Subject: Small desktop vision robot for brick-built models

Hello,

We supply teaching kits to schools and hobby shops. We need a small desktop vision robot: a unit with a touch screen and a camera that pupils build into their own brick models. It should recognise faces and speech without a server, talk by radio, and run the model's motors. We expect to take 3,000 a year.

It must accept construction beams with 4.8 mm holes at 8 mm pitch, 7.4 mm high, and the usual 4.8 mm pins. The base may cover 60 x 70 mm, connectors included. The whole may stand 115 mm high and weigh 100 g.

Screen and camera are aimed separately. The screen should tilt at least 20 degrees forward, and lie flat for storage with nothing plugged in. The camera has to see either the user or what lies behind the screen, and will change over perhaps 5,000 times. With the base held, the screen must stay put under a 1.5 N press on the top of the picture. A 10 N push at the top edge of the screen, at either end of its tilt, must not break it.

Power comes from USB-C, 5 V at 500 mA. Away from the cable we want half an hour of live video with the motors at rest. It drives two small DC motors of up to 0.5 A each. Motor and sensor leads have 0.64 mm square pins at 2.54 mm pitch. Programs and pictures go on a microSD card. Use is indoors and dry.

This is a middle-priced product: cost matters, but it must not feel like a throwaway. We understand that you have a general product workshop with machining, sheet metal, printing and a toolroom, and outside suppliers for moulding, casting, rubber, circuit assembly and standard parts.

Regards,
Purchasing, teaching kits

The designer's answer:

**What the brief really loads**

The weights are tiny; fingers set the loads. A 1.5 N press at the top of the picture acts about 35 mm above a hinge at the foot of the screen, so that hinge must hold 52 N mm plus the head's own weight. A 10 N push at the top, with the head against its stop, is the strength case. The camera's cable must survive thousands of turns.

**Aimed by hand, not by servo**

Two small servos would aim screen and camera. At about 9 g each they would bring this 85 g layout to 103 g, over the limit, and they would compete with the pupils' motors for current. Two friction hinges do the job. The robot's motor outputs all go to the user's model.

For the two views I could fit a camera on each face. The front rim is 41.4 x 38.4 mm and the touch glass takes 39.5 x 36.5 mm of it, so an 8 mm camera has no room there. One camera in a pod on the head's top edge turns over instead.

**Where the electronics go**

The two head boards cover about 2,860 mm² together. As one board 41 mm wide they would be 70 mm tall. With a 32 mm base and 20 mm of camera pod that makes 122 mm, over the 115 mm allowed. So I stack them 3.5 mm apart. The radio board carries USB, buttons, ESP32 and charger; the vision board carries the K210, the card and two expansion sockets.

The 7 mm thick cell goes in the base, where its 15 g steadies the overhanging head and it lies close to the motor driver. The motor and sensor sockets stand on the base board under openings in the lid.

**Meeting the bricks**

Each wall of the tub has two split pegs, 4.8 mm across at 8 mm pitch. Their halves lean apart to 5.0 mm, so a beam's hole squeezes them. Front and back have four 4.85 mm pin holes each. With the holes 3.8 mm above the desk, a 7.4 mm beam spans 0.1 to 7.5 mm, just under the overhang at 7.6 mm.

**The fold hinge**

A foot screwed to the lid carries a round knuckle between two lugs of the rear cover. A screw squeezes the lugs onto it. A bare screw would lose its grip with the first wear, so eight disc springs lie under its head. Compressed by 0.6 mm they give 53 N. The knuckle rubs on rings of 1.9 to 2.6 mm radius: 2 x 0.3 x 53 N x 2.25 mm = 72 N mm. The head, about 36 g at 25 mm, takes at most 9 N mm of that. The remaining 63 N mm over 35 mm holds 1.8 N.

The head lands on the lid 26 degrees forward and 102.5 degrees back. At the forward stop the 10 N push levers nearly 20 N onto the hinge, and I take 25 N. In the foot's 11 x 3 mm web that gives (25 N x 5.3 mm + 72 N mm) / 16.5 mm³ = 12 MPa, which is low for PC-ABS. An upward 25 N bends the plate beside the web to 12.5 N x 4.7 mm / 3.7 mm³ = 16 MPa, at a sharp corner. A key 5 mm deep takes the moment into the lid, and doublers inside the rear cover take it to the lower screw posts.

**The flip hinge and its cable**

The pod weighs about 1.5 g and needs only a light grip. Six thinner disc springs give 9 N. So small a force should not be spent on bending the fork, so a steel spacer slides through the left lug and presses the pod's barrel against the right one: 2 x 0.3 x 9 N x 1.6 mm = 8.6 N mm.

The camera's flex is 0.07 mm thick and winds on a drum of 1.85 mm radius round the pivot, a bend of 27 thicknesses at the flex's middle. The drum also keeps it off the screw. Turning through 184 degrees takes up 6.2 mm, and a loop in the head holds 8 mm.

**Materials and moulds**

Ten plastic pieces in each unit make 30,000 a year, which suits moulding better than printing. Tub, lid and button caps are ABS. The hinge foot, head shell, rear cover and pod body are PC-ABS, for the hinge loads and thin walls. The port flap is TPE, since it must bend. The pod's cover, with the drum, is PA6.

Moulding decides several shapes. The tub is parted level with its pegs, so that these need no slides. The head shell is parted at the crown of its bulge, with slides for the top, right side and underside. Both hinges' bores are drawn by slides. The boards are FR4, etched and soldered.

**Current and cables**

The driver is limited to 0.6 A a motor. With the head at its fuse's 0.75 A the steady draw is 2 x 0.6 + 0.75 = 1.95 A, inside the cell's 2.1 A but barely inside the 2 A of its fuse and plug. No fuse should run steadily so near its rating: both must be rated higher, or the limits lowered. An 18-core ribbon joins head and base past the fold knuckle. Its loop lets lid and head be lifted 30 mm for service. Tape before the sockets takes any pull on the ribbon and on the camera's flex.

Screws, inserts, springs, screen, camera, speaker, antenna, cell and connectors are bought.

**Putting it together**

The cell is taped into the tub, shielded with fish paper, and the base board is screwed over it. The camera pod is closed and pinned to the rear cover. The head shell gets its screen from the front, then lies face down to take antenna, buttons, radio board and vision board in turn. The rear cover's four screws clamp the stack. The foot goes on the lid, the ribbon is latched, the cell is plugged in and the lid closed with four M2 screws into brass inserts. The fold screw joins head and base last. Each pivot screw is driven until its springs are flat, then backed off: half a turn at the fold, three quarters at the flip.

**Check against the brief**

- Base: met, 52.8 x 62.4 mm over the pegs.
- Height: met, 101.5 mm with the camera up.
- Mass: 85 g by estimate; to be weighed.
- Beams and pins: met by the sizes, but the 0.1 mm above and below a low beam is to be tested on the first mouldings. A pin's collar holds a beam 0.8 mm off the face. The pegs sit 13.7 mm above the holes, off the 8 mm grid, so one rigid frame cannot join both rows; the buyer is still to be asked about that.
- Tilt: met, 26 degrees forward, and flat with the ports empty. With the camera turned over, the pod clears the lid by about 3 mm at 90 degrees and lands on it about 5 degrees later.
- Camera views: met, 184 degrees between stops.
- 5,000 changes: to be tested; the hinge's size allows the flex no larger bend, so it must grow if the copper's strain, still to be worked out, is too high.
- 1.5 N press: 1.8 N by calculation; to be tested, since the friction coefficient is assumed. Wear of 0.1 mm costs a sixth of the torque and brings the hold down to just under 1.5 N, so the screw would want resetting. Bending the lugs to follow the wear costs more; that is to be worked out, and springs or lugs changed to suit. Standing free, the unit tips at less than 0.5 N; a firm press needs a hand or a model on the base.
- 10 N push: not shown yet. The foot's web is safe by calculation, but the plate's sharp corners beside it need a radius; lugs and lid are to be worked out and tested, and so is the pod, which takes the rear stop's load when the camera is turned over.
- USB supply: designed for 0.5 A; the charger's limit is to be tested.
- Half an hour of video: to be tested; by calculation the 0.7 Ah cell lasts 56 minutes at the fuse's 0.75 A.
- Motors: 0.6 A each by design; the outputs are to be tested once fuse and plug are settled.
- Leads and card: met, with 2.54 mm sockets and a microSD slot.
- Face and speech recognition, radio: to be tested with firmware.
- Indoor use: met; nothing is sealed.
- Cost: not costed.

One more weak spot is the glue joint of the pod's cover. PA6 bonds poorly to PC-ABS, so it needs a primer and a test. Another is the raised camera. Its stop lies only 2.6 mm from the pivot, so a forward push of 10 N at the pod's tip would load the stop with 10 N x 20.3 mm / 2.6 mm = 78 N, which it is not built for. Before release the stop needs a longer arm, or the pod a way to yield.

design.py (build123d, millimetres) builds the pieces and their assembly, and ends with product, the parts list, where each made piece names the folder of its shop programs. Its other words: bodies: what moves as one, the first standing still; joins: how the copies of a body hold; joints: a tree, each at 0 in the pose drawn; holds_by: the pair that keeps a setting, or hand, or load; stops: copies that meet at the end of a range; cables: drawn only; order: each copy with the way it comes from, and how far; show: about six seconds of the product at work; yearly: how many are made in a year; spec: the ratings, loads, sizes and flows of such a product; tools: tool points with their payload. Part 1 of 2:

FILE: design.py
"""Desktop vision robot: a brick-compatible base, a folding touch-screen head and a flip camera."""

from math import radians, tan

from build123d import *


# ---- Pose
FOLD = 2  # the head leans back from upright
FOLD_ENDS, FLIP_RANGE = (-26, 102.5), 184  # at both ends of the fold the head lands on the lid
POD_LEAN = 5  # the raised pod leans forward of the head, on its stop

# ---- Moulding
DRAFT = 1
RIB_DRAFT = 0.5
PLAY = 0.1  # between mouldings that locate each other
ROOT_R = 0.45  # where an inner wall meets its floor
LEAD_IN = 0.3

# ---- Brick interface (LEGO Technic: pitch 8, pins 4.8, holes 4.85 with a land of 6.2, beams 7.4 high)
BRICK = 8
PEG_D, PEG_LENGTH, PEG_SLIT, PEG_Z = 4.8, 3.3, 1.4, 17.5
PEG_SPLAY = 2  # a peg's halves lean apart, to 5.0 across, and a hole squeezes them
PEGS = (-BRICK / 2, BRICK / 2)
PIN_HOLE_D, PIN_HOLE_Z, PIN_HOLE_WALL = 4.85, 3.8, 0.95
PIN_HOLE_DEPTH = 6.3  # the land and its draft: a pin's collar stops on the face, and its lip springs out behind the sleeve
PIN_HOLES = [(k - 1.5) * BRICK for k in range(4)]

# ---- Tub
BASE_W, BASE_D, BASE_R, BASE_WALL = 46.2, 55.8, 6.2, 1.8  # at the parting, level with the pegs
PLINTH_W, PLINTH_D, PLINTH_R, PLINTH_WALL = 43.8, 47, 5.8, 1.6
PLINTH_H = 2 * PIN_HOLE_Z
FLOOR_Z = PLINTH_H + 1.8
SEAM_Z, PARTING_STEP = 27.5, 0.1
SEAM_IN = PARTING_STEP + (SEAM_Z - PEG_Z) * tan(radians(DRAFT))
LID_SCREW_X, LID_SCREW_Y = 17.4, 20.5
LID_SCREWS = [(sx * LID_SCREW_X, sy * LID_SCREW_Y) for sy in (-1, 1) for sx in (-1, 1)]
LID_BOSS_D, LID_BOSS_Z = 5.4, 19.5  # the bosses of tub and lid meet at this height
RIB = 1.1

# ---- Lid
LID_Z, LID_WALL, LID_CHAMFER = 32, 2, 1.2
RIBBON_SLOT = (0, -17, 23, 4.8)  # x, y, width, depth
MOTOR_PORT = (0, 22.3, 13.4, 5.7)  # both ports pass a plug of 2.54 pitch with 0.3 a side
SENSOR_PORT = (8.7, 10.4, 3.15, 12)
SLEEVE_TOP = LID_Z + 0.2
LID_RIB_AT = 12.6
FOOT_BOSS_H, SOCKET_WALL, STIFFENER_LENGTH = 3.3, 1.7, 32

# ---- Screws and inserts
M2, M2_PITCH, M2_HEAD_D, M2_HEAD_H = 2, 0.4, 3, 0.9
LID_SCREW_LENGTH, PIVOT_SCREW_LENGTH, PIVOT_THREAD = 16, 17, 4
PIVOT_HEAD_D, PIVOT_HEAD_H = 4, 0.8
INSERT_D, INSERT_LENGTH, INSERT_BAND, INSERT_TEETH = 3.5, 3, 0.4, 18
INSERT_HOLE = 3.2  # the knurl melts 0.15 deep into its wall
TAPPING_D, TAPPING_HEAD_D, TAPPING_HEAD_H = 1.7, 3.2, 1.4
TAPPING_PILOT, TAPPING_CLEAR, TAPPING_BOSS_D = 1.35, 2, 3.8
BOARD_HOLE = 1.9  # where a tapping screw locates a board
BOARD_SCREW_LENGTH, SHORT_SCREW_LENGTH, CASE_SCREW_LENGTH = 5, 7, 12

# ---- Friction: disc springs under each pivot screw's head draw the fold's lugs against the knuckle, and press the pod against its right lug
WASHER_D, WASHER_BORE, THRUST_T = 4, 2.1, 0.2
FOLD_PACK = (8, 0.2, 1.8)  # discs, sheet, fitted height: 0.6 of squeeze gives 53 N and 72 mN m
FLIP_PACK = (6, 0.1, 0.9)  # 0.45 of squeeze gives 9 N
FLIP_SPACER_LENGTH = 2  # slides in the left lug, so that the light springs needn't bend the fork

# ---- Hinges: both have the same lugs, screw and insert
FOLD_Y, FOLD_Z = -9.5, 39.4
HINGE_SPAN = 41.8  # fold axis to flip axis
HINGE_Y = HINGE_SPAN / 2
HINGE_Z = -3.8  # both axes, behind the head's seam
KNUCKLE_R, KNUCKLE_CORE_R, PIVOT_BORE = 2.9, 2.1, 2.2
LUG_IN, LUG_OUT = 5.8, 8.8
LUG_RAMP = 6.5
PIVOT_HEAD_X, PACK_SEAT_D = -8.7, 4.15  # the springs lie in the left lug

# ---- Hinge foot
FOOT_W, FOOT_D, FOOT_T, FOOT_WEB = 24, 5, 2.1, 3
FOOT_SCREW_X = 10.2
FOOT_KEY = (10, FOOT_WEB, 5)  # leads the hinge's moment into the lid
CRUSH_R, CRUSH_BITE = 0.4, 0.04  # ribs that take up the key's play
LAND_R, LAND_RELIEF = 1.9, 0.15  # the knuckle's ends rub only outside this radius

# ---- Head: x to the right, y up, z toward the viewer from the rear seam
HEAD_W, HEAD_H, HEAD_R, HEAD_T = 41.4, 38.4, 5.9, 17.7  # outline of the front rim, and of the room at the seam
BULGE, CROWN_Z, SEAM_WALL, RIM_R = 2.05, 6, 1.5, 0.5
ROOM_DRAFT = 2
GLASS_W, GLASS_H, GLASS_R, GLASS_T, GLASS_Z, GLASS_PLAY = 39.5, 36.5, 5, 1, 16.8, 0.15
TRAY_Z, TRAY_T = 13.3, 1.2
DISPLAY_POCKET = (37, 34, 2.6)
TAIL_SLOT = (-17.5, 1.5, 2, 18)  # x, y, width, height
CASE_SCREW_X, CASE_SCREW_Y = 16.3, 14.8
CASE_SCREWS = [(sx * CASE_SCREW_X, sy * CASE_SCREW_Y) for sy in (-1, 1) for sx in (-1, 1)]
RADIO_SCREW = (11, -12.3)
PORT_Z = 9.9  # middle of the buttons and the USB port
BUTTONS_X = (-10.2, -2.2)
BUTTON_D, BUTTON_HOLE, BUTTON_TOP, BUTTON_TRAVEL = 3.5, 3.8, 21.3, 0.2
BUTTON_FLANGE_D, BUTTON_FLANGE_T, BUTTON_Y = 4.8, 1, 17.15  # the flange rests 0.3 clear of the shell
BUTTON_NIB_D, BUTTON_NIB_H = 2.6, 0.3
DISH_R, DISH_FLOOR = 4.2, 19.75  # the ball that hollows a button's dish
DISH_BLEND = 0.4
USB_X, USB_MOUTH_Y = 7.9, 20.2
USB_W, USB_H, USB_LENGTH, USB_SHEET = 8.94, 3.16, 7.35, 0.3  # USB Type-C receptacle: mouth 8.34 x 2.56
USB_DISH, USB_DISH_FLOOR = (12.5, 6.6, 1.6), 20.05  # takes a USB Type-C plug's largest grip, 12.35 x 6.5, with corners of 1.5
USB_DISH_FLARE = 0.2
CARD_Y, CARD_Z, CARD_SLOT_LENGTH, CARD_SLOT_W = -2.9, 4.8, 14.8, 1.9  # microSD, 11 x 15 x 1
SCOOP_R, SCOOP_Z, SCOOP_DEPTH = 9.7, 3.2, 1.7
SIDE_SLOT_LENGTH, SIDE_SLOT_W = 20.8, 3
MIC_Y, MIC_Z, MIC_HOLE = 9.7, 5.9, 1.7
FLAP_X, FLAP_Z, FLAP_W, FLAP_H, FLAP_SEAT_Y = 8.2, 5.8, 12.2, 7.2, -20.7
FLAP_RIM_T, FLAP_T = 0.7, 1.3
NAIL_W, NAIL_REACH, NAIL_RAMP = 9, 1, 22  # a fingernail slides down a ramp of the seat and under the flap's front lip
FLAP_WINDOW, WINDOW_X, WINDOW_Z, FLAP_PLUG = (8, 4.4), 8.8, 5.5, 1.1
ANCHOR_X, ANCHOR_D, ANCHOR_BARB_D, ANCHOR_LENGTH = 3.1, 1.1, 1.9, 6.5  # keeps the opened flap on the shell
RIBBON_NOTCH = (10.6, 0.7)

# ---- Rear cover
COVER_W, COVER_H, COVER_R, COVER_T = 44.2, 40.8, 7.1, 1.3
COVER_GAP = -HINGE_Z - COVER_T  # from the hinge axes to the cover's back
COVER_EDGE = HINGE_Y - COVER_H / 2  # from the hinge axes to the cover's edge
SIDE_NOTCH_Y, SIDE_NOTCH_W, NOTCH_DEPTH, RIM_NOTCH_H = 12.7, 1.5, 1.3, 0.6
LOWER_NOTCH_W = 4.9
POST_D, SCREW_SEAT_Z = 5.4, 1.2
COVER_RIB_SHORT = 0.45  # leaves 0.1 to the room's rounded corners
DOUBLER_T = 1.1
KNUCKLE_PLAY = 0.15
POD_LEDGE = (1.2, 0.2)  # widens the raised pod's stop
CAMERA_SLOT_W, CAMERA_SLOT_Y, CAMERA_SLOT_R = 7.4, 17.3, 2.9  # width, lower edge, and the arc that the tail slides on
SPEAKER_AT, SPEAKER_SIZE = (-10.5, 1), (15, 11, 2.5)
GRILLE_SLOTS, GRILLE_PITCH = 5, 2.2

# ---- Camera pod: x along the flip axis, y up the neck, z the way the lens looks
POD_R, POD_Y, POD_FRONT, POD_BACK = 6.9, 13.4, 4, -KNUCKLE_CORE_R
POD_EDGE_R, POD_BACK_EDGE_R = 0.6, 0.3
NECK_W, NECK_FRONT, NECK_EDGE_R, LENS_OPENING = 10.6, 0.3, 0.5, 7.4
BARREL_RIGHT = LUG_IN - LEAD_IN
CORE_LEFT = PIVOT_HEAD_X + FLIP_PACK[2] + THRUST_T + FLIP_SPACER_LENGTH  # the barrel's core ends on the spacer, clear of the left lug
POD_ROOM_R, POD_WALL, POD_RIM, POD_COVER_T = 5.4, 1.1, 0.95, 1
POD_COVER_PLAY = 0.05
GATE_ROOM, GATE_LAND = 0.6, 0.3  # a flat on the cover keeps a gate's vestige of 0.5 off the rebate's wall, and still lies on the ledge
GATE_FLAT_Y = POD_Y + POD_R - POD_RIM - GATE_ROOM
TONGUE_END = 3.2  # where the pod's cover ends above the axis
CHANNEL_W, CHANNEL_DEPTH, HOOD_R, TURN_R = 7, 0.4, 2, 0.55  # the tail's way
GUIDE_R, TAIL_T = 1.85, 0.07  # the tail winds on a drum of the pod's cover, at 27 times its thickness
CAMERA_W, CAMERA_H, CAMERA_PLAY = 8, 3.8, 0.2
REST_D = 2.4  # the pad on the rear cover that the turned pod lands on
REST_SHORT = radians(180 + POD_LEAN - FLIP_RANGE)
REST_H = COVER_GAP + POD_BACK + (POD_Y - REST_D / 2) * tan(REST_SHORT)

# ---- Boards and what stands on them
HEAD_BOARD_T, BOARD_GAP, VISION_Z = 1, 3.5, 2.75
RADIO_Z = VISION_Z + HEAD_BOARD_T + BOARD_GAP
VISION_W, VISION_H, VISION_R = 40.9, 37.9, 5.65  # the shell's walls pilot both boards to 0.12 a side
RADIO_W, RADIO_TOP, RADIO_BOTTOM, RADIO_R = 40.6, 17.6, -17.3, 5.5
CARD_TAB, I2C_TAB, TAB_R = (15.4, 21.2), (7.6, -19.5), 0.5  # width, reach: they bring both sockets out to the wall
TAIL_NOTCH = (8, 13.4)  # width, floor: room for the loop of the camera's tail
BUTTON_RELIEF = (14.4, BUTTON_Y + BUTTON_NIB_H - 0.5)  # width, floor: a cap has 0.5 of room for its stroke
USB_TAB = (11.4, USB_MOUTH_Y - 1.4)  # width, top
SPACER_D = 3.6
BASE_BOARD_T, BASE_BOARD_Z = 1.6, 20.4  # the sockets' tails end 1.9 over the cell, which may swell by 0.7
BASE_BOARD_W, BASE_BOARD_FRONT, BASE_BOARD_STEP, BASE_BOARD_TAB_W, BASE_BOARD_REAR = 40.4, -14.6, 17, 27, 25.4
RIBBON_TAB = (11, -18.4)  # width, reach: the base ribbon is taped to it
BOARD_SCREWS = [(sx * LID_SCREW_X, y) for y in (-11.4, 13.8) for sx in (-1, 1)]
BOSS_CORE_Z = BASE_BOARD_Z - SHORT_SCREW_LENGTH - 0.7
PIN_PITCH, PIN_SOCKET_H, PIN_TAIL, PIN_TAIL_HOLE = 2.54, 8.5, 3.2, 1
FFC_PITCH, RIBBON_WAYS, STACK_WAYS = 0.5, 18, 40
STACK_ROW = STACK_WAYS / 2 * FFC_PITCH
RELIEF_LENGTH, RELIEF_T = 3, 0.1
SWITCH_REACH = 2.04  # from a switch's pegs to the tip of its plunger
# x, y, turn, side of the board; unturned, a socket's mouth faces -y
SOCKETS = {
    "usb": (USB_X, USB_MOUTH_Y - USB_LENGTH / 2, 180, "top"),
    "power switch": (BUTTONS_X[0], BUTTON_Y - SWITCH_REACH, 180, "top"),
    "reset switch": (BUTTONS_X[1], BUTTON_Y - SWITCH_REACH, 180, "top"),
    "display": (-9.5, -3.5, -90, "top"),
    "touch": (-9.5, 7.5, -90, "top"),
    "antenna": (15.5, -3, 0, "top"),
    "i2c": (WINDOW_X, -16.6, 0, "top"),
    "stack header": (-15.5, 0, -90, "under"),
    "stack socket": (-15.5, 0, 90, "top"),
    "card": (12.5, CARD_Y, 90, "top"),
    "side": (13, 0, 90, "under"),
    "camera": (0, 8.2, 180, "under"),
    "head ribbon": (0, -9.5, 0, "under"),
    "speaker": (5.5, 1, 180, "under"),
    "base ribbon": (0, -9.5, 0, "top"),
    "cell": (11.6, -0.8, 0, "top"),
    "motors": (*MOTOR_PORT[:2], 0, "top"),
    "sensors": (*SENSOR_PORT[:2], 90, "top"),
}
DISPLAY_W, DISPLAY_H, DISPLAY_T, DISPLAY_X, LIT = 33.7, 31.5, 2.1, -1.1, 27.7  # 1.54 inch module
ANTENNA_SIZE, ANTENNA_AT = (20, 4, 0.2), (-2, 10.9)  # y and z on the right wall
CELL_W, CELL_LENGTH, CELL_T, CELL_BOARD, CELL_FRONT, TAPE_T = 25, 42, 7, 4, -17.3, 0.5
CELL_Z, CELL_MIDDLE = FLOOR_Z + TAPE_T, CELL_FRONT + (CELL_BOARD + CELL_LENGTH) / 2

UP = (Align.CENTER, Align.CENTER, Align.MIN)
DOWN = (Align.CENTER, Align.CENTER, Align.MAX)


def across(x):
    """A sketch plane square to the hinges: its x is the piece's y, its y the piece's z."""
    return Plane.YZ.offset(x)


def head_top(y):
    """A sketch plane on the head's top or underside, facing up: its y is the head's -z."""
    return Plane((0, y, 0), x_dir=(1, 0, 0), z_dir=(0, 1, 0))


def room_inset(z):
    """How far the head's inner wall has leaned in at z."""
    return z * tan(radians(ROOM_DRAFT))


def lead_in(d):
    """The chamfered mouth of a hole that runs down from each present location."""
    return Cone(d / 2, d / 2 + LEAD_IN, LEAD_IN, align=DOWN, mode=Mode.SUBTRACT)


def insert_outline():
    """A heat-set insert as it lies in its hole: the first band in a counterbore, the rest at the root of its knurl"""
    with BuildPart(mode=Mode.PRIVATE) as seat:
        Cylinder(INSERT_HOLE / 2, INSERT_LENGTH, align=DOWN)
        Cylinder(INSERT_D / 2, INSERT_BAND, align=DOWN)
    return seat.part


def base_outline(inset):
    return RectangleRounded(BASE_W - 2 * inset, BASE_D - 2 * inset, BASE_R - inset, mode=Mode.PRIVATE)


def tab_room():
    """What the shell's walls give up for the vision board's two tabs, from the seam to just above the board."""
    with BuildPart(mode=Mode.PRIVATE) as room:
        with BuildSketch():
            with Locations((CARD_TAB[1] + PLAY, CARD_Y)):
                Rectangle(2, CARD_TAB[0] + 2 * TAB_R, align=(Align.MAX, Align.CENTER))
            with Locations((WINDOW_X, I2C_TAB[1] - PLAY)):
                Rectangle(I2C_TAB[0] + 2 * TAB_R, 2, align=(Align.CENTER, Align.MIN))
        extrude(amount=CARD_Z - CARD_SLOT_W / 2)
    return room.part


# ================================================================ Base


def split_peg():
    """Stands on a wall at z = 0."""
    with BuildPart(mode=Mode.PRIVATE) as peg:
        with BuildSketch(Plane.XY.rotated((0, PEG_SPLAY, 0)).offset(PEG_LENGTH)):
            Circle(PEG_D / 2)
            split(bisect_by=Plane.YZ.offset(PEG_SLIT / 2))
        extrude(amount=-PEG_LENGTH - BASE_WALL / 2)
        chamfer(peg.edges().filter_by(GeomType.CIRCLE).sort_by(Axis.Z)[-1], 0.2)
        mirror(about=Plane.YZ)
    return peg.part


def make_tub():
    insert_seat, peg = insert_outline(), split_peg()
    with BuildPart() as tub:
        # Walls, drafted both ways from a small step at the pegs' level
        with BuildSketch(Plane.XY.offset(PEG_Z)):
            add(base_outline(0))
        extrude(amount=PLINTH_H - PEG_Z, taper=DRAFT)
        with BuildSketch(Plane.XY.offset(PEG_Z)):
            add(base_outline(PARTING_STEP))
        extrude(amount=SEAM_Z - PEG_Z, taper=DRAFT)
        with BuildSketch(Plane.XY.offset(SEAM_Z)):
            add(base_outline(BASE_WALL + SEAM_IN))
        extrude(amount=FLOOR_Z - SEAM_Z, taper=RIB_DRAFT, mode=Mode.SUBTRACT)
        fillet(tub.edges().filter_by_position(Axis.Z, FLOOR_Z - 0.01, FLOOR_Z + 0.01), ROOT_R)

        # Plinth: a skirt, open underneath
        with BuildSketch(Plane.XY.offset(PLINTH_H)):
            RectangleRounded(PLINTH_W, PLINTH_D, PLINTH_R)
        extrude(amount=-PLINTH_H, taper=DRAFT)
        with BuildSketch():
            RectangleRounded(PLINTH_W - 2 * PLINTH_WALL, PLINTH_D - 2 * PLINTH_WALL, PLINTH_R - PLINTH_WALL)
        extrude(amount=PLINTH_H, taper=DRAFT, mode=Mode.SUBTRACT)

        # Four pin holes in the front, each in a sleeve; the same at the back
        sleeve_r = PIN_HOLE_D / 2 + PIN_HOLE_WALL
        for side in (1, -1):
            inner_end = Plane.XZ.offset(side * (PLINTH_D / 2 - PIN_HOLE_DEPTH))
            with BuildSketch(inner_end):
                with Locations(*[(x, PIN_HOLE_Z) for x in PIN_HOLES]):
                    Circle(sleeve_r - 0.05)
                    Trapezoid(2 * sleeve_r + 0.1, PLINTH_H - PIN_HOLE_Z, 90 - DRAFT, rotation=180, align=(Align.CENTER, Align.MAX))
            extrude(amount=side * (PIN_HOLE_DEPTH - PLINTH_WALL / 2))
            with BuildSketch(across(0)):  # draft on the sleeves' ends
                end = -side * (PLINTH_D / 2 - PIN_HOLE_DEPTH)
                Polygon((end, PLINTH_H), (end, 0), (end - side * 0.15, 0), align=None)
            extrude(amount=2 * BRICK, both=True, mode=Mode.SUBTRACT)
            with BuildSketch(inner_end):
                with Locations(*[(x, PIN_HOLE_Z) for x in PIN_HOLES]):
                    Circle(PIN_HOLE_D / 2)
            extrude(amount=side * PIN_HOLE_DEPTH, mode=Mode.SUBTRACT)

        for turn, reach in ((0, BASE_D / 2), (90, BASE_W / 2), (180, BASE_D / 2), (270, BASE_W / 2)):
            with Locations(Plane.XZ.rotated((0, 0, turn)).offset(reach)):
                with Locations(*[(x, PEG_Z) for x in PEGS]):
                    add(peg)

        # Bosses for the lid's inserts and the board's screws, tied to the side walls
        wall_x = BASE_W / 2 - BASE_WALL / 2
        for places, top, boss_d in ((LID_SCREWS, LID_BOSS_Z, LID_BOSS_D), (BOARD_SCREWS, BASE_BOARD_Z, TAPPING_BOSS_D)):
            for x, y in places:
                with BuildSketch(Plane.XY.offset(top)):
                    with Locations((x, y)):
                        Circle(boss_d / 2)
                extrude(amount=FLOOR_Z - top, taper=-RIB_DRAFT)
                with BuildSketch(Plane.XY.offset(top - 0.3)):
                    with Locations(((x + wall_x * x / abs(x)) / 2, y)):
                        Rectangle(wall_x - abs(x), RIB)
                extrude(amount=FLOOR_Z - top + 0.3, taper=-RIB_DRAFT)
        with Locations(*[(x, y, LID_BOSS_Z) for x, y in LID_SCREWS]):
            add(insert_seat, mode=Mode.SUBTRACT)
            Cone(1.25, 1.4, LID_BOSS_Z - FLOOR_Z, align=DOWN, mode=Mode.SUBTRACT)
        with Locations(*[(x, y, BASE_BOARD_Z) for x, y in BOARD_SCREWS]):
            Cone(TAPPING_PILOT / 2 - 0.03, TAPPING_PILOT / 2 + 0.03, SHORT_SCREW_LENGTH - 0.5, align=DOWN, mode=Mode.SUBTRACT)
            lead_in(TAPPING_PILOT)
        with Locations(*[(x, y, PLINTH_H) for x, y in BOARD_SCREWS]):  # cored from below
            Cone(1.05, 0.9, BOSS_CORE_Z - PLINTH_H, align=UP, mode=Mode.SUBTRACT)

        # The cell's bay
        cell_y = CELL_FRONT + CELL_LENGTH / 2
        with BuildSketch(Plane.XY.offset(FLOOR_Z)):
            with Locations(*[(s * (CELL_W + RIB + 1.2) / 2, cell_y) for s in (-1, 1)]):
                SlotOverall(14, RIB, rotation=90)
            with Locations((0, CELL_FRONT - 0.6 - RIB / 2)):
                SlotOverall(10, RIB)
        extrude(amount=2.5)
    return tub.part


def make_lid():
    sleeve_seat = insert_outline()
    with BuildPart() as lid:
        with BuildSketch(Plane.XY.offset(SEAM_Z)):
            add(base_outline(SEAM_IN))
        extrude(amount=LID_Z - SEAM_Z, taper=DRAFT)
        chamfer(lid.edges().group_by(Axis.Z)[-1], LID_CHAMFER)
        # Hollow, with eight ribs that lead it into the tub
        with BuildSketch(Plane.XY.offset(SEAM_Z)):
            add(base_outline(BASE_WALL + SEAM_IN))
        extrude(amount=LID_Z - LID_WALL - SEAM_Z, taper=DRAFT, mode=Mode.SUBTRACT)
        fillet(lid.edges().filter_by_position(Axis.Z, LID_Z - LID_WALL - 0.01, LID_Z - LID_WALL + 0.01), ROOT_R)
        for turn, reach in ((0, BASE_W / 2), (90, BASE_D / 2), (180, BASE_W / 2), (270, BASE_D / 2)):
            wall, roof = reach - SEAM_IN - BASE_WALL, LID_Z - LID_WALL
            for along in (-LID_RIB_AT, LID_RIB_AT):
                with BuildSketch(Plane.XZ.rotated((0, 0, turn)).offset(along)):
                    Polygon(
                        (wall, roof), (wall - 1.8, roof), (wall - 1.5, SEAM_Z - 1.5), (wall - 0.5, SEAM_Z - 1.5),
                        (wall - PLAY, SEAM_Z - 0.8), (wall - PLAY, SEAM_Z), (wall, SEAM_Z), align=None,
                    )
                extrude(amount=RIB / 2, both=True)

        # Four long bosses, each with a seat for its brass sleeve
        with Locations(*[(x, y, LID_BOSS_Z) for x, y in LID_SCREWS]):
            Cone(LID_BOSS_D / 2 - 0.2, LID_BOSS_D / 2, LID_Z - LID_WALL - LID_BOSS_Z, align=UP)
            Cone(M2 / 2 + 0.35, M2 / 2 + 0.2, LID_Z - LID_BOSS_Z, align=UP, mode=Mode.SUBTRACT)
        with Locations(*[(x, y, SLEEVE_TOP) for x, y in LID_SCREWS]):
            add(sleeve_seat, mode=Mode.SUBTRACT)

        # Seat of the hinge foot: two screw bosses, and a socket for its key, with four crush ribs inside and two stiffeners
        with Locations(*[(s * FOOT_SCREW_X, FOLD_Y, LID_Z - LID_WALL) for s in (-1, 1)]):
            Cone(TAPPING_BOSS_D / 2 - 0.05, TAPPING_BOSS_D / 2, FOOT_BOSS_H, align=DOWN)
            with Locations((0, 0, LID_WALL)):
                Cone(TAPPING_PILOT / 2 - 0.03, TAPPING_PILOT / 2 + 0.03, LID_WALL + FOOT_BOSS_H, align=DOWN, mode=Mode.SUBTRACT)
                lead_in(TAPPING_PILOT)
        socket_w, socket_d = FOOT_KEY[0] + 2 * PLAY, FOOT_KEY[1] + 2 * PLAY
        with BuildSketch(Plane.XY.offset(LID_Z - FOOT_KEY[2])):
            with Locations((0, FOLD_Y)):
                RectangleRounded(socket_w + 2 * SOCKET_WALL, socket_d + 2 * SOCKET_WALL, SOCKET_WALL)
        extrude(amount=FOOT_KEY[2] - LID_WALL, taper=-RIB_DRAFT)
        with BuildSketch(Plane.XY.offset(LID_Z - FOOT_KEY[2])):
            with Locations((0, RIBBON_SLOT[1] + RIBBON_SLOT[3] / 2 + 0.2)):
                with GridLocations(FOOT_KEY[0] / 2, 0, 2, 1):
                    Rectangle(RIB, STIFFENER_LENGTH, align=(Align.CENTER, Align.MIN))
        extrude(amount=FOOT_KEY[2] - LID_WALL, taper=-RIB_DRAFT - 0.1)
        with BuildSketch(Plane.XY.offset(LID_Z)):
            with Locations((0, FOLD_Y)):
                Rectangle(socket_w, socket_d)
                with GridLocations(FOOT_KEY[0] / 2, FOOT_KEY[1] + 2 * (CRUSH_R - CRUSH_BITE), 2, 2):
                    Circle(CRUSH_R, mode=Mode.SUBTRACT)
        extrude(amount=-FOOT_KEY[2], taper=RIB_DRAFT + 0.1, mode=Mode.SUBTRACT)

        # Openings for the ribbon and the two pin sockets
        with BuildSketch(Plane.XY.offset(LID_Z)):
            for x, y, width, depth in (RIBBON_SLOT, MOTOR_PORT, SENSOR_PORT):
                with Locations((x, y)):
                    Rectangle(width, depth)
        extrude(amount=-LID_WALL, mode=Mode.SUBTRACT)
    return lid.part


def make_hinge_foot():
    """Its origin lies on the fold axis."""
    sole = LID_Z - FOLD_Z
    with BuildPart() as foot:
        # Knuckle: it fills the fork and is chamfered to enter it; each end rubs on a ring
        Cylinder(KNUCKLE_R, 2 * LUG_IN, rotation=(0, 90, 0))
        chamfer(foot.edges().filter_by(GeomType.CIRCLE), LEAD_IN)
        Box(2 * (LUG_IN - LEAD_IN), FOOT_WEB, -sole, align=DOWN)
        for side in (-1, 1):
            with BuildSketch(across(side * LUG_IN)):
                Circle(LAND_R)
            extrude(amount=-side * LAND_RELIEF, mode=Mode.SUBTRACT)
        with BuildSketch(across(0)):
            Circle(PIVOT_BORE / 2)
        extrude(amount=LUG_IN, both=True, mode=Mode.SUBTRACT)
        chamfer([e for e in foot.edges().filter_by(GeomType.CIRCLE) if abs(e.radius - PIVOT_BORE / 2) < 0.01], LEAD_IN)

        # Plate with a screw slot in each end
        with Locations((0, 0, sole)):
            Box(FOOT_W, FOOT_D, FOOT_T, align=UP)
        fillet(foot.edges().filter_by(Axis.Z).filter_by(lambda e: abs(e.center().X) > FOOT_SCREW_X), 0.4)
        roots = foot.edges().filter_by(Axis.X).filter_by_position(Axis.Z, sole + FOOT_T - 0.01, sole + FOOT_T + 0.01)
        fillet(roots.filter_by(lambda e: abs(e.center().Y) < FOOT_D / 2 - 0.1), 0.7)
        with BuildSketch(Plane.XY.offset(sole)):
            with Locations(*[(s * (FOOT_SCREW_X + 1.5), 0) for s in (-1, 1)]):
                SlotCenterToCenter(3, TAPPING_CLEAR - 0.1)
        extrude(amount=FOOT_T, mode=Mode.SUBTRACT)
        with BuildSketch(Plane.XY.offset(sole)):  # the key
            Rectangle(*FOOT_KEY[:2])
        extrude(amount=-FOOT_KEY[2], taper=RIB_DRAFT + 0.1)
        chamfer(foot.edges().group_by(Axis.Z)[0], LEAD_IN)
    return foot.part


# ================================================================ Head


def make_head_shell():
    side_x, top_y, tabs = HEAD_W / 2, HEAD_H / 2, tab_room()
    with BuildPart() as shell:
        # The bulged sides: one arc, run along each side and turned round each corner
        for turn, reach, half in ((0, side_x, top_y), (90, top_y, side_x), (180, side_x, top_y), (270, top_y, side_x)):
            section = Plane(Rot(0, 0, turn) * Location((reach - HEAD_R, half - HEAD_R, 0), (90, 0, 0)))
            with BuildSketch(section) as flank:
                with BuildLine():
                    ThreePointArc((HEAD_R + SEAM_WALL, 0), (HEAD_R + BULGE, CROWN_Z), (HEAD_R, HEAD_T))
                    Polyline((HEAD_R, HEAD_T), (HEAD_R - 3, HEAD_T), (HEAD_R - 3, 0), (HEAD_R + SEAM_WALL, 0))
                make_face()
                fillet(flank.vertices().group_by(Axis.Y)[-1].sort_by(Axis.X)[-1], RIM_R)
            extrude(amount=2 * (half - HEAD_R))
            revolve(flank.sketch, Axis(section.origin, (0, 0, 1)), 90)
        with BuildSketch():
            RectangleRounded(HEAD_W - 4, HEAD_H - 4, HEAD_R - 2)
        extrude(amount=HEAD_T)

        # The glass's seat; the display's pocket and the room behind its tray
        with BuildSketch():
            RectangleRounded(HEAD_W, HEAD_H, HEAD_R)
        extrude(amount=TRAY_Z, taper=ROOM_DRAFT, mode=Mode.SUBTRACT)
        fillet(shell.edges().filter_by_position(Axis.Z, TRAY_Z - 0.01, TRAY_Z + 0.01), ROOT_R)
        with BuildSketch(Plane.XY.offset(GLASS_Z)):
            RectangleRounded(GLASS_W + 2 * GLASS_PLAY, GLASS_H + 2 * GLASS_PLAY, GLASS_R + GLASS_PLAY)
        extrude(amount=GLASS_T, mode=Mode.SUBTRACT)
        with BuildSketch(Plane.XY.offset(TRAY_Z + TRAY_T)):
            RectangleRounded(*DISPLAY_POCKET)
        extrude(amount=GLASS_Z - TRAY_Z - TRAY_T, mode=Mode.SUBTRACT)
        with BuildSketch(Plane.XY.offset(TRAY_Z)):
            with Locations(TAIL_SLOT[:2]):
                RectangleRounded(*TAIL_SLOT[2:], 0.6)
        extrude(amount=TRAY_T, mode=Mode.SUBTRACT)

        # Four bosses carry the boards, and a fifth takes the radio board's own screw
        boss_h = TRAY_Z - RADIO_Z - HEAD_BOARD_T
        with Locations(*[(x, y, TRAY_Z) for x, y in (*CASE_SCREWS, RADIO_SCREW)]):
            Cone(TAPPING_BOSS_D / 2 - 0.1, TAPPING_BOSS_D / 2, boss_h, align=DOWN)
            with Locations((0, 0, 0.5)):
                Cone(TAPPING_PILOT / 2 + 0.03, TAPPING_PILOT / 2 - 0.03, boss_h + 0.5, align=DOWN, mode=Mode.SUBTRACT)
            with Locations(Location((0, 0, -boss_h), (180, 0, 0))):
                lead_in(TAPPING_PILOT)
        add(tabs, mode=Mode.SUBTRACT)

        # Top: two buttons and the USB port, each in a dish
        with Locations(*[Location((x, DISH_FLOOR + DISH_R, PORT_Z), (-90, 0, 0)) for x in BUTTONS_X]):
            Sphere(DISH_R, mode=Mode.SUBTRACT)
        with BuildSketch(head_top(USB_DISH_FLOOR)):
            with Locations((USB_X, -PORT_Z)):
                RectangleRounded(*USB_DISH)
        with BuildSketch(head_top(top_y + BULGE)):
            with Locations((USB_X, -PORT_Z)):
                RectangleRounded(USB_DISH[0] + 2 * USB_DISH_FLARE, USB_DISH[1] + 2 * USB_DISH_FLARE, USB_DISH[2] + USB_DISH_FLARE)
        loft(mode=Mode.SUBTRACT)
        crown = shell.faces().filter_by(lambda f: f.center().Y > top_y and abs(f.center().X) < 1).sort_by(SortBy.AREA)[-1]
        fillet([e for w in crown.inner_wires() for e in w.edges()], DISH_BLEND)
        with BuildSketch(head_top(top_y - 1)):
            with Locations(*[(x, -PORT_Z) for x in BUTTONS_X]):
                Circle(BUTTON_HOLE / 2)
            with Locations((USB_X, -PORT_Z)):
                SlotOverall(USB_W + 0.3, USB_H + 0.3)
        extrude(amount=BULGE + 1, mode=Mode.SUBTRACT)

        # Right side: card slot with its fingernail scoop, socket slot and microphone hole
        with Locations(Location((side_x + BULGE - SCOOP_DEPTH + SCOOP_R, CARD_Y, SCOOP_Z), (0, 0, 0))):
            ball = Sphere(SCOOP_R, mode=Mode.PRIVATE)
        add(split(ball, Plane.XY.offset(CARD_Z), mode=Mode.PRIVATE), mode=Mode.SUBTRACT)
        with BuildSketch(across(side_x - 0.5)):
            with Locations((CARD_Y, CARD_Z)):
                Rectangle(CARD_SLOT_LENGTH, CARD_SLOT_W)
            Rectangle(SIDE_SLOT_LENGTH, SIDE_SLOT_W, align=(Align.CENTER, Align.MIN))
            with Locations((MIC_Y, MIC_Z)):
                Circle(MIC_HOLE / 2)
        extrude(amount=BULGE + 1, mode=Mode.SUBTRACT)

        # Underside: the flap's seat with its ramp, window and anchor hole, and the ribbon's notch at the seam
        with BuildSketch(head_top(FLAP_SEAT_Y)):
            with Locations((FLAP_X, -FLAP_Z)):
                RectangleRounded(FLAP_W + 0.5, FLAP_H + 0.5, 0.8)
        extrude(amount=-BULGE, mode=Mode.SUBTRACT)
        with BuildSketch(across(FLAP_X)):
            lip = FLAP_Z + FLAP_H / 2
            Polygon((FLAP_SEAT_Y, lip), (FLAP_SEAT_Y - 1, lip + 1 / tan(radians(NAIL_RAMP))), (FLAP_SEAT_Y - 1, lip), align=None)
        extrude(amount=NAIL_W / 2, both=True, mode=Mode.SUBTRACT)
        with BuildSketch(head_top(FLAP_SEAT_Y)):
            with Locations((WINDOW_X, -WINDOW_Z)):
                RectangleRounded(*FLAP_WINDOW, 1.2)
            with Locations((ANCHOR_X, -WINDOW_Z)):
                Circle(ANCHOR_D / 2 + PLAY)
        extrude(amount=BULGE, mode=Mode.SUBTRACT)
        with Locations((0, -top_y - 1, 0)):
            Box(RIBBON_NOTCH[0], 3, RIBBON_NOTCH[1], align=UP, mode=Mode.SUBTRACT)

        with BuildSketch():
            with GridLocations(HEAD_W + SEAM_WALL, 2 * SIDE_NOTCH_Y, 2, 2):
                Rectangle(2 * SEAM_WALL, SIDE_NOTCH_W)
        extrude(amount=RIM_NOTCH_H, mode=Mode.SUBTRACT)
    return shell.part


def make_rear_cover():
    insert_seat = insert_outline()
    with BuildPart() as cover:
        with BuildSketch():
            RectangleRounded(COVER_W, COVER_H, COVER_R)
        extrude(amount=-COVER_T)
        fillet(cover.edges().group_by(Axis.Z)[0], 0.4)
        Box(2 * LUG_OUT, COVER_H, COVER_T, align=DOWN)  # square edges at the hinges: the upper one is the raised pod's stop
        with Locations((0, COVER_H / 2, -COVER_T)):
            Box(2 * LUG_IN, *POD_LEDGE, align=(Align.CENTER, Align.MAX, Align.MAX))

        with BuildSketch():
            with GridLocations(COVER_W, 2 * SIDE_NOTCH_Y, 2, 2):
                Rectangle(2 * NOTCH_DEPTH, SIDE_NOTCH_W)
            with Locations(*[(s * (LUG_OUT + LOWER_NOTCH_W / 2), -COVER_H / 2) for s in (-1, 1)]):
                Rectangle(LOWER_NOTCH_W, 2 * NOTCH_DEPTH)
            # The speaker's grille
            with Locations(SPEAKER_AT):
                with GridLocations(GRILLE_PITCH, 0, GRILLE_SLOTS, 1):
                    SlotOverall(7, 1, rotation=90)
        extrude(amount=-COVER_T, mode=Mode.SUBTRACT)

        # Room for the foot's knuckle, and the slot that leads the camera's tail in on an arc
        with BuildSketch(across(0)):
            with Locations((-HINGE_Y, HINGE_Z)):
                Circle(KNUCKLE_R + KNUCKLE_PLAY)
        extrude(amount=LUG_IN, both=True, mode=Mode.SUBTRACT)
        with BuildSketch(across(0)):
            with Locations((CAMERA_SLOT_Y, 0)):
                Rectangle(HINGE_Y - CAMERA_SLOT_Y, -HINGE_Z, align=(Align.MIN, Align.MAX))
            with Locations((HINGE_Y, HINGE_Z + HOOD_R + CAMERA_SLOT_R)):
                Circle(CAMERA_SLOT_R, mode=Mode.SUBTRACT)
        extrude(amount=CAMERA_SLOT_W / 2, both=True, mode=Mode.SUBTRACT)

        # Two lugs at each hinge, each with a ramp down to the plate
        for x in (-LUG_OUT, LUG_IN):
            with BuildSketch(across(x)):
                with BuildLine():
                    root = (HINGE_Y - LUG_RAMP, -COVER_T)
                    crown = Vector(HINGE_Y, HINGE_Z) + Vector(KNUCKLE_R, 0).rotate(Axis.Z, -135)
                    Polyline(root, crown, (HINGE_Y, HINGE_Z), (COVER_H / 2, -COVER_T), close=True)
                make_face()
                with Locations((HINGE_Y, HINGE_Z)):
                    Circle(KNUCKLE_R)
                mirror(about=Plane.YZ)
            extrude(amount=LUG_OUT - LUG_IN)
        with Locations(Location((-LUG_OUT, -HINGE_Y, HINGE_Z), (0, -90, 0))):
            CounterBoreHole(PIVOT_BORE / 2, PACK_SEAT_D / 2, LUG_OUT + PIVOT_HEAD_X + FOLD_PACK[2] + THRUST_T, LUG_OUT)
        with Locations(Location((-LUG_OUT, HINGE_Y, HINGE_Z), (0, -90, 0))):  # the flip's seat runs through, for its spacer
            Hole(PACK_SEAT_D / 2, LUG_OUT - LUG_IN)
        with Locations(*[Location((LUG_OUT, y, HINGE_Z), (0, 90, 0)) for y in (-HINGE_Y, HINGE_Y)]):
            add(insert_seat, mode=Mode.SUBTRACT)

        # Two doublers lead the fold's load from the lugs to the lower posts, clear of ribbon and sockets
        with BuildSketch():
            foot, inner = 0.5 - HEAD_H / 2, RIBBON_NOTCH[0] / 2 - 0.3
            Polygon((inner, foot), (15, foot), (18, -14.8), (18, -10.8), (12.5, -10.8), (10, -6.6), (6.6, -6.6), (6.6, -14.4), (inner, -14.4), align=None)
            mirror(about=Plane.YZ)
        extrude(amount=DOUBLER_T, taper=10)

        # Four posts clamp the boards, and their ribs centre the cover in the shell
        for x, y in CASE_SCREWS:
            with Locations((x, y)):
                Cone(POST_D / 2, POST_D / 2 - 0.1, VISION_Z, align=UP)
            for way, reach in ((Vector(x, 0), HEAD_W / 2 - abs(x)), (Vector(0, y), HEAD_H / 2 - abs(y))):
                tip = reach - COVER_RIB_SHORT
                with BuildSketch(Plane((x, y, 0), x_dir=way, z_dir=way.cross(Vector(0, 0, 1)))):
                    Polygon((0, 0), (tip, 0), (tip, 1.4), (tip - 0.6, 2), (0, 2), align=None)
                extrude(amount=0.45, both=True)
        with Locations(*[(x, y, SCREW_SEAT_Z) for x, y in CASE_SCREWS]):
            Hole(TAPPING_CLEAR / 2)
            Cylinder(TAPPING_HEAD_D / 2 + 0.15, COVER_T + SCREW_SEAT_Z, align=DOWN, mode=Mode.SUBTRACT)

        with Locations((0, HINGE_Y - POD_Y, -COVER_T)):
            Cylinder(REST_D / 2, REST_H, align=DOWN)

        # Ribs round the speaker
        with BuildSketch():
            with Locations(SPEAKER_AT):
                with GridLocations(0, SPEAKER_SIZE[1] + 1.2, 1, 2):
                    SlotOverall(10, 0.9)
                with Locations((-SPEAKER_SIZE[0] / 2 - 0.6, 0)):
                    SlotOverall(7, 0.9, rotation=90)
        extrude(amount=1.5)
    return cover.part


def make_button_cap():
    """Stands on the switch's plunger at z = 0."""
    with BuildPart() as cap:
        Cylinder(BUTTON_NIB_D / 2, BUTTON_NIB_H, align=UP)
        with Locations((0, 0, BUTTON_NIB_H)):
            Cylinder(BUTTON_FLANGE_D / 2, BUTTON_FLANGE_T, align=UP)
            Cylinder(BUTTON_D / 2, BUTTON_TOP - BUTTON_Y - BUTTON_NIB_H, align=UP)
        fillet(cap.edges().sort_by(Axis.Z)[-1], 0.7)
    return cap.part


def make_port_flap():
    """Lies on its seat at z = 0 and faces +z; y points to the head's front."""
    window, anchor = (WINDOW_X - FLAP_X, WINDOW_Z - FLAP_Z), (ANCHOR_X - FLAP_X, WINDOW_Z - FLAP_Z)
    with BuildPart() as flap:
        with BuildSketch():
            RectangleRounded(FLAP_W, FLAP_H, 0.6)
            with Locations((FLAP_W / 2, 0)):  # two nicks in the rim
                with GridLocations(0, FLAP_H / 2, 1, 2):
                    Rectangle(0.8, 0.6, mode=Mode.SUBTRACT)
        extrude(amount=FLAP_RIM_T)
        with BuildSketch():
            with Locations((0, FLAP_H / 2)):
                RectangleRounded(FLAP_W - 1, FLAP_H - 0.5, 0.6, align=(Align.CENTER, Align.MAX))
        extrude(amount=FLAP_T)
        with Locations((0, FLAP_H / 2)):  # undercuts the lip
            Box(NAIL_W, 2 * NAIL_REACH, FLAP_RIM_T, align=UP, mode=Mode.SUBTRACT)

        # Hollow plug: its six ribs are 0.4 tight in the window
        with BuildSketch():
            with Locations(window):
                RectangleRounded(FLAP_WINDOW[0] + 0.1, FLAP_WINDOW[1] + 0.1, 1.25)
        extrude(amount=-FLAP_PLUG)
        chamfer(flap.edges().group_by(Axis.Z)[0], LEAD_IN)
        with Locations(window):
            with GridLocations(FLAP_WINDOW[0] / 4, FLAP_WINDOW[1] - 0.6, 3, 2):
                Cone(0.47, 0.5, FLAP_PLUG - LEAD_IN, align=DOWN)
        with BuildSketch():
            with Locations(window):
                RectangleRounded(FLAP_WINDOW[0] - 1.8, FLAP_WINDOW[1] - 1.8, 0.5)
        extrude(amount=-FLAP_PLUG, mode=Mode.SUBTRACT)

        # Anchor: it slides out until its barb meets the wall, and the flap swings aside on it
        with Locations(anchor):
            Cylinder(ANCHOR_D / 2, ANCHOR_LENGTH, align=DOWN)
            with Locations((0, 0, -ANCHOR_LENGTH)):
                Cone(ANCHOR_D / 2 - PLAY, ANCHOR_BARB_D / 2, 1.3, align=DOWN)
    return flap.part


# ================================================================ Camera pod


def pod_cover_outline(play):
    with BuildSketch(mode=Mode.PRIVATE) as outline:
        with Locations((0, POD_Y)):
            Circle(POD_R - POD_RIM + play)
            Rectangle(CHANNEL_W + 2 * (0.5 + play), POD_Y - TONGUE_END + play, align=(Align.CENTER, Align.MAX))
    return outline.sketch


def make_pod_body():
    """Its origin lies on the flip axis."""
    ledge = POD_BACK + POD_COVER_T
    stop = Rot(0, 0, -POD_LEAN) * Pos(-COVER_EDGE, 0)  # the rear cover's top edge, seen along the axis
    with BuildPart() as pod:
        with BuildSketch(Plane.XY.offset(POD_BACK)):
            with Locations((0, POD_Y)):
                Circle(POD_R)
        extrude(amount=POD_FRONT - POD_BACK, taper=RIB_DRAFT + 0.2)
        fillet(pod.edges().sort_by(Axis.Z)[-1], POD_EDGE_R)
        fillet(pod.edges().sort_by(Axis.Z)[0], POD_BACK_EDGE_R)
        with BuildSketch(Plane.XZ) as neck:
            with Locations((0, POD_BACK)):
                Rectangle(NECK_W, NECK_FRONT - POD_BACK, align=(Align.CENTER, Align.MIN))
            fillet(neck.vertices().group_by(Axis.Y)[-1], NECK_EDGE_R)
        extrude(amount=-POD_Y)

        # Barrel: full in front, where its edge is the raised stop; relieved behind
        with BuildSketch(across(-NECK_W / 2)):
            Circle(KNUCKLE_R)
            with Locations(stop):
                Rectangle(KNUCKLE_R, 3 * KNUCKLE_R, align=(Align.MAX, Align.CENTER), mode=Mode.SUBTRACT)
            Rectangle(2 * KNUCKLE_R, KNUCKLE_R, align=(Align.CENTER, Align.MAX), mode=Mode.SUBTRACT)
        extrude(amount=NECK_W / 2 + BARREL_RIGHT)
        with BuildSketch() as core:  # is chamfered to enter the fork, and rubs on the spacer and the right lug
            with Locations((CORE_LEFT, 0)):
                Rectangle(LUG_IN - CORE_LEFT, KNUCKLE_CORE_R, align=(Align.MIN, Align.MAX))
            chamfer(core.vertices().group_by(Axis.Y)[0], LEAD_IN)
        revolve(axis=Axis.X)
        with BuildSketch(across(0)):
            Circle(PIVOT_BORE / 2)
        extrude(amount=LUG_IN, both=True, mode=Mode.SUBTRACT)
        chamfer([e for e in pod.edges().filter_by(GeomType.CIRCLE) if abs(e.radius - PIVOT_BORE / 2) < 0.01], LEAD_IN)

        # The tail's way: a channel down the neck, a rounded turn, and a hood over the cover's drum
        with BuildSketch(across(0)) as tail_way:
            Circle(HOOD_R)
            with Locations(stop):
                Rectangle(KNUCKLE_R, 3 * KNUCKLE_R, align=(Align.MAX, Align.CENTER))
            with Locations((0, POD_BACK)):
                Rectangle(2 * HOOD_R, -POD_BACK, align=(Align.CENTER, Align.MIN))
                Rectangle(POD_Y, POD_COVER_T + CHANNEL_DEPTH, align=(Align.MIN, Align.MIN))
            fillet(tail_way.vertices().sort_by_distance((HOOD_R, ledge + CHANNEL_DEPTH))[0], TURN_R)
        extrude(amount=CHANNEL_W / 2, both=True, mode=Mode.SUBTRACT)

        # The camera's pocket with room for its corners and four ribs, and the rebate for the cover
        with BuildSketch(Plane.XY.offset(POD_BACK)):
            add(pod_cover_outline(0))
        extrude(amount=POD_COVER_T, mode=Mode.SUBTRACT)
        with BuildSketch(Plane.XY.offset(ledge)):
            with Locations((0, POD_Y)):
                Circle(POD_ROOM_R)
                RectangleRounded(CAMERA_W + 2 * CAMERA_PLAY, CAMERA_W + 2 * CAMERA_PLAY, 0.4)
            split(bisect_by=Plane.XZ.offset(GATE_LAND - GATE_FLAT_Y))
        extrude(amount=POD_FRONT - POD_WALL - ledge, taper=DRAFT, mode=Mode.SUBTRACT)
        with BuildSketch(Plane.XY.offset(POD_FRONT - POD_WALL)):
            with Locations((0, POD_Y)):
                with PolarLocations(CAMERA_W / 2 + PLAY, 4):
                    Rectangle(1.6, 1, align=(Align.MIN, Align.CENTER))
        extrude(amount=-2.5)
        with Locations((0, POD_Y, POD_FRONT)):
            CounterSinkHole(LENS_OPENING / 2 - 0.15, LENS_OPENING / 2, POD_WALL, 90)
    return pod.part

def make_pod_cover():
    with BuildPart() as cover:
        with BuildSketch(Plane.XY.offset(POD_BACK)):
            add(pod_cover_outline(-POD_COVER_PLAY))
            split(bisect_by=Plane.XZ.offset(-GATE_FLAT_Y))
        extrude(amount=POD_COVER_T)

        # The drum that the tail winds on: it also keeps the tail from the pivot screw
        with BuildSketch(across(0)):
            Circle(GUIDE_R)
            tongue, ledge = TONGUE_END + POD_COVER_PLAY, POD_BACK + POD_COVER_T
            Polygon((0, 0), (0, -GUIDE_R), (tongue, POD_BACK), (tongue, ledge), (GUIDE_R, ledge), (GUIDE_R, 0), align=None)
            Circle(PIVOT_BORE / 2, mode=Mode.SUBTRACT)
        extrude(amount=CHANNEL_W / 2 - POD_COVER_PLAY, both=True)
        with Locations(Location((POD_COVER_PLAY - CHANNEL_W / 2, 0, 0), (0, -90, 0))):
            lead_in(PIVOT_BORE)
    return cover.part


# ================================================================ Boards


def make_radio_board():
    with BuildPart() as board:
        with BuildSketch() as outline:
            with Locations((0, (RADIO_TOP + RADIO_BOTTOM) / 2)):
                RectangleRounded(RADIO_W, RADIO_TOP - RADIO_BOTTOM, RADIO_R)
            with Locations((USB_X, USB_TAB[1])):
                Rectangle(USB_TAB[0], 3, align=(Align.CENTER, Align.MAX))
            fillet(outline.vertices().filter_by(lambda v: abs(v.Y - RADIO_TOP) < 0.01 and abs(abs(v.X - USB_X) - USB_TAB[0] / 2) < 0.01), 0.5)
            with Locations((sum(BUTTONS_X) / 2, BUTTON_RELIEF[1])):
                RectangleRounded(BUTTON_RELIEF[0], 3, 0.5, align=(Align.CENTER, Align.MIN), mode=Mode.SUBTRACT)
            with Locations(RADIO_SCREW):
                Circle(BOARD_HOLE / 2, mode=Mode.SUBTRACT)
            with Locations(*CASE_SCREWS):
                Circle(TAPPING_CLEAR / 2, mode=Mode.SUBTRACT)
        extrude(amount=HEAD_BOARD_T)
    return board.part


def make_vision_board():
    with BuildPart() as board:
        with BuildSketch() as outline:
            RectangleRounded(VISION_W, VISION_H, VISION_R)
            with Locations((CARD_TAB[1], CARD_Y)):
                Rectangle(2, CARD_TAB[0], align=(Align.MAX, Align.CENTER))
            with Locations((WINDOW_X, I2C_TAB[1])):
                Rectangle(I2C_TAB[0], 2, align=(Align.CENTER, Align.MIN))
            for root in (
                *[(VISION_W / 2, CARD_Y + side * CARD_TAB[0] / 2) for side in (-1, 1)],
                *[(WINDOW_X + side * I2C_TAB[0] / 2, -VISION_H / 2) for side in (-1, 1)],
            ):
                fillet(outline.vertices().sort_by_distance(root)[0], TAB_R)
            with Locations((0, TAIL_NOTCH[1])):
                RectangleRounded(TAIL_NOTCH[0], VISION_H / 2, TAB_R, align=(Align.CENTER, Align.MIN), mode=Mode.SUBTRACT)
            with Locations(*CASE_SCREWS):
                Circle(TAPPING_CLEAR / 2, mode=Mode.SUBTRACT)
        extrude(amount=HEAD_BOARD_T)
    return board.part


def make_base_board():
    with BuildPart() as board:
        with BuildSketch() as outline:
            with Locations((0, BASE_BOARD_FRONT)):
                Rectangle(BASE_BOARD_W, BASE_BOARD_STEP - BASE_BOARD_FRONT, align=(Align.CENTER, Align.MIN))
                Rectangle(BASE_BOARD_TAB_W, BASE_BOARD_REAR - BASE_BOARD_FRONT, align=(Align.CENTER, Align.MIN))
                Rectangle(RIBBON_TAB[0], BASE_BOARD_FRONT - RIBBON_TAB[1], align=(Align.CENTER, Align.MAX))
            fillet(outline.vertices(), 1)
            with Locations(*BOARD_SCREWS):
                Circle(BOARD_HOLE / 2, mode=Mode.SUBTRACT)
            for place, columns, rows in ((MOTOR_PORT[:2], 5, 2), (SENSOR_PORT[:2], 1, 4)):
                with Locations(place):
                    with GridLocations(PIN_PITCH, PIN_PITCH, columns, rows):
                        Circle(PIN_TAIL_HOLE / 2, mode=Mode.SUBTRACT)
        extrude(amount=BASE_BOARD_T)
    return board.part


# ================================================================ Bought: fasteners


def pan_head_screw(d, length, head_d, head_h, point):
    with BuildPart() as screw:
        Cylinder(head_d / 2, head_h, align=UP)
        fillet(screw.edges().sort_by(Axis.Z)[-1], 0.45 * head_h)
        Cylinder(d / 2, length - point[0], align=DOWN)
        with Locations((0, 0, -length)):
            Cone(point[1] / 2, d / 2, point[0], align=UP)
        for plane in (Plane.XZ, Plane.YZ):  # cross recess
            with BuildSketch(plane):
                with Locations((0, head_h)):
                    Trapezoid(0.62 * head_d, 0.85 * head_h, 60, rotation=180, align=(Align.CENTER, Align.MIN))
            extrude(amount=0.22, both=True, mode=Mode.SUBTRACT)
    return screw.part


def make_lid_screw():
    return pan_head_screw(M2, LID_SCREW_LENGTH, M2_HEAD_D, M2_HEAD_H, (0.25, 1.5))


def make_pivot_screw():
    return pan_head_screw(M2, PIVOT_SCREW_LENGTH, PIVOT_HEAD_D, PIVOT_HEAD_H, (0.25, 1.5))


def make_board_screw():
    return pan_head_screw(TAPPING_D, BOARD_SCREW_LENGTH, TAPPING_HEAD_D, TAPPING_HEAD_H, (1.36, 0.3))


def make_short_screw():
    return pan_head_screw(TAPPING_D, SHORT_SCREW_LENGTH, TAPPING_HEAD_D, TAPPING_HEAD_H, (1.36, 0.3))


def make_case_screw():
    return pan_head_screw(TAPPING_D, CASE_SCREW_LENGTH, TAPPING_HEAD_D, TAPPING_HEAD_H, (1.36, 0.3))


def tube(outside, bore, length, align):
    with BuildPart() as ring:
        Cylinder(outside / 2, length, align=align)
        Hole(bore / 2)
    return ring.part


def heat_set_bush(bore):
    outline = insert_outline()
    with BuildPart() as bush:
        add(outline)
        with PolarLocations(INSERT_D / 2, INSERT_TEETH):
            Box(0.2, 0.2, INSERT_BAND, rotation=(0, 0, 45), align=DOWN, mode=Mode.SUBTRACT)
        Hole(bore / 2)
    return bush.part


def make_insert():
    return heat_set_bush(M2)


def make_lid_sleeve():
    return heat_set_bush(M2 + 0.2)


def disc_pack(discs, sheet, height):
    """Disc springs that face each other in turn, as fitted, and drawn as one piece"""
    pitch, inside, outside, flat = height / discs, WASHER_BORE / 2, WASHER_D / 2, 0.1
    with BuildPart() as pack:
        with BuildSketch(Plane.XZ):
            for n in range(discs):
                low, high = n * pitch, (n + 1) * pitch - sheet
                rim, eye = (high, low) if n % 2 else (low, high)
                under = [(inside, eye), (inside + flat, eye), (outside - flat, rim), (outside, rim)]
                Polygon(*under, *[(r, z + sheet) for r, z in reversed(under)], align=None)
        revolve(axis=Axis.Z)
    return pack.part


def make_fold_washer():
    return disc_pack(*FOLD_PACK)


def make_flip_washer():
    return disc_pack(*FLIP_PACK)


def make_thrust_washer():
    return tube(WASHER_D, WASHER_BORE, THRUST_T, UP)


def make_flip_spacer():
    return tube(WASHER_D, WASHER_BORE, FLIP_SPACER_LENGTH, DOWN)


def make_board_spacer():
    return tube(SPACER_D, TAPPING_CLEAR, BOARD_GAP, UP)


# ================================================================ Bought: screen, camera, sound, radio, cell


def make_touch_glass():
    with BuildPart() as glass:
        with BuildSketch():
            RectangleRounded(GLASS_W, GLASS_H, GLASS_R)
        extrude(amount=GLASS_T)
        chamfer(glass.edges().group_by(Axis.Z)[-1], 0.15)
    return glass.part


def make_display_frame():
    """Backlight and bezel; z = 0 lies against the glass."""
    with BuildPart() as frame:
        with BuildSketch():
            with Locations((DISPLAY_X, 0)):
                RectangleRounded(DISPLAY_W, DISPLAY_H, 0.6)
        extrude(amount=-DISPLAY_T)
        Box(LIT, LIT, 1, align=DOWN, mode=Mode.SUBTRACT)
    return frame.part


def make_display_panel():
    with BuildPart() as panel:
        Box(LIT, LIT, 1, align=DOWN)
    return panel.part


def make_camera_module():
    """z = 0 is the holder's shoulder, behind the lens."""
    with BuildPart() as camera:
        Box(CAMERA_W, CAMERA_W, CAMERA_H, align=DOWN)
        fillet(camera.edges().filter_by(Axis.Z), 0.3)
        Cylinder(3.3, 0.4, align=UP)
        with BuildSketch(Plane.XY.offset(0.4)):  # the lens barrel, notched for focusing
            Circle(2.75)
            with PolarLocations(2.75, 10):
                Circle(0.42, mode=Mode.SUBTRACT)
        extrude(amount=0.4)
        with Locations((0, 0, 0.8)):
            CounterSinkHole(0.55, 0.95, 0.8, 120)
    return camera.part


def make_camera_lens():
    with BuildPart() as lens:
        Cylinder(0.55, 0.55, align=UP)
        fillet(lens.edges().sort_by(Axis.Z)[-1], 0.3)
    return lens.part


def make_speaker():
    """Its gasket lies on z = 0."""
    with BuildPart() as speaker:
        with BuildSketch():
            RectangleRounded(*SPEAKER_SIZE[:2], 1.2)
        extrude(amount=SPEAKER_SIZE[2] - 0.5)
        Box(SPEAKER_SIZE[0] - 4, SPEAKER_SIZE[1] - 3, SPEAKER_SIZE[2], align=UP)  # magnet
        with BuildSketch():
            RectangleRounded(SPEAKER_SIZE[0] - 2.4, SPEAKER_SIZE[1] - 2.4, 1)
        extrude(amount=0.5, mode=Mode.SUBTRACT)  # diaphragm
    return speaker.part


def make_antenna():
    with BuildPart() as antenna:
        Box(*ANTENNA_SIZE, align=UP)
    return antenna.part


def make_cell():
    """The leads leave at y = 0."""
    with BuildPart() as cell:
        with Locations((0, CELL_BOARD, 0)):
            Box(CELL_W, CELL_LENGTH - CELL_BOARD, CELL_T, align=(Align.CENTER, Align.MIN, Align.MIN))
        fillet(cell.edges().filter_by(Axis.Y), 0.3 * CELL_T)
        chamfer(cell.faces().sort_by(Axis.Y)[-1].edges(), 0.4)
    return cell.part


def make_cell_protection():
    with BuildPart() as taped:
        with Locations((0, CELL_BOARD / 2, CELL_T / 2)):
            Box(CELL_W - 1.5, CELL_BOARD, 0.8 * CELL_T)
        fillet(taped.edges().filter_by(Axis.X), 1)
    return taped.part


def make_cell_tape():
    with BuildPart() as tape:
        Box(19, 30, TAPE_T, align=UP)
    return tape.part


def make_ribbon_tape():
    """Sticks a ribbon down before its socket, so that a pull stops short of the latch."""
    with BuildPart() as tape:
        Box(RIBBON_WAYS * FFC_PITCH, RELIEF_LENGTH, RELIEF_T, align=(Align.CENTER, Align.MIN, Align.MIN))
    return tape.part


def make_cell_shield():
    """Keeps the sockets' solder tails from the pouch."""
    with BuildPart() as shield:
        Box(20, CELL_LENGTH - CELL_BOARD - 1, 0.25, align=UP)
    return shield.part


# ================================================================ Bought: sockets and switches; each stands on z = 0, mouth to -y


def make_usb_shell():
    with BuildPart() as shell:
        with BuildSketch(Plane.XZ):
            with Locations((0, PORT_Z - RADIO_Z - HEAD_BOARD_T)):
                SlotOverall(USB_W, USB_H)
                SlotOverall(USB_W - 2 * USB_SHEET, USB_H - 2 * USB_SHEET, mode=Mode.SUBTRACT)
        extrude(amount=USB_LENGTH / 2, both=True)
        with Locations((0, 0.8, 0)):
            Box(USB_W - USB_H, USB_LENGTH - 2, 0.2, align=UP)  # soldered underside
    return shell.part


def make_usb_tongue():
    middle = PORT_Z - RADIO_Z - HEAD_BOARD_T
    with BuildPart() as tongue:
        with BuildSketch(Plane.XZ.offset(-USB_LENGTH / 2)):
            with Locations((0, middle)):
                SlotOverall(USB_W - 2 * USB_SHEET, USB_H - 2 * USB_SHEET)
        extrude(amount=1.2)
        with Locations((0, 0.25, middle)):
            Box(6.7, USB_LENGTH - 0.5, 0.7)
    return tongue.part


def make_switch_body():
    with BuildPart() as body:
        with Locations((0, 0.05, 0)):
            Box(4.5, 2.6, 3.3, align=UP)
        with Locations(Location((0, -1.25, PORT_Z - RADIO_Z - HEAD_BOARD_T), (90, 0, 0))):
            Cylinder(1.05, 1, align=DOWN, mode=Mode.SUBTRACT)
    return body.part


def make_switch_plunger():
    with BuildPart() as plunger:
        with Locations(Location((0, -SWITCH_REACH, PORT_Z - RADIO_Z - HEAD_BOARD_T), (90, 0, 0))):
            Cylinder(1, SWITCH_REACH - 0.25 - BUTTON_TRAVEL, align=DOWN)
    return plunger.part
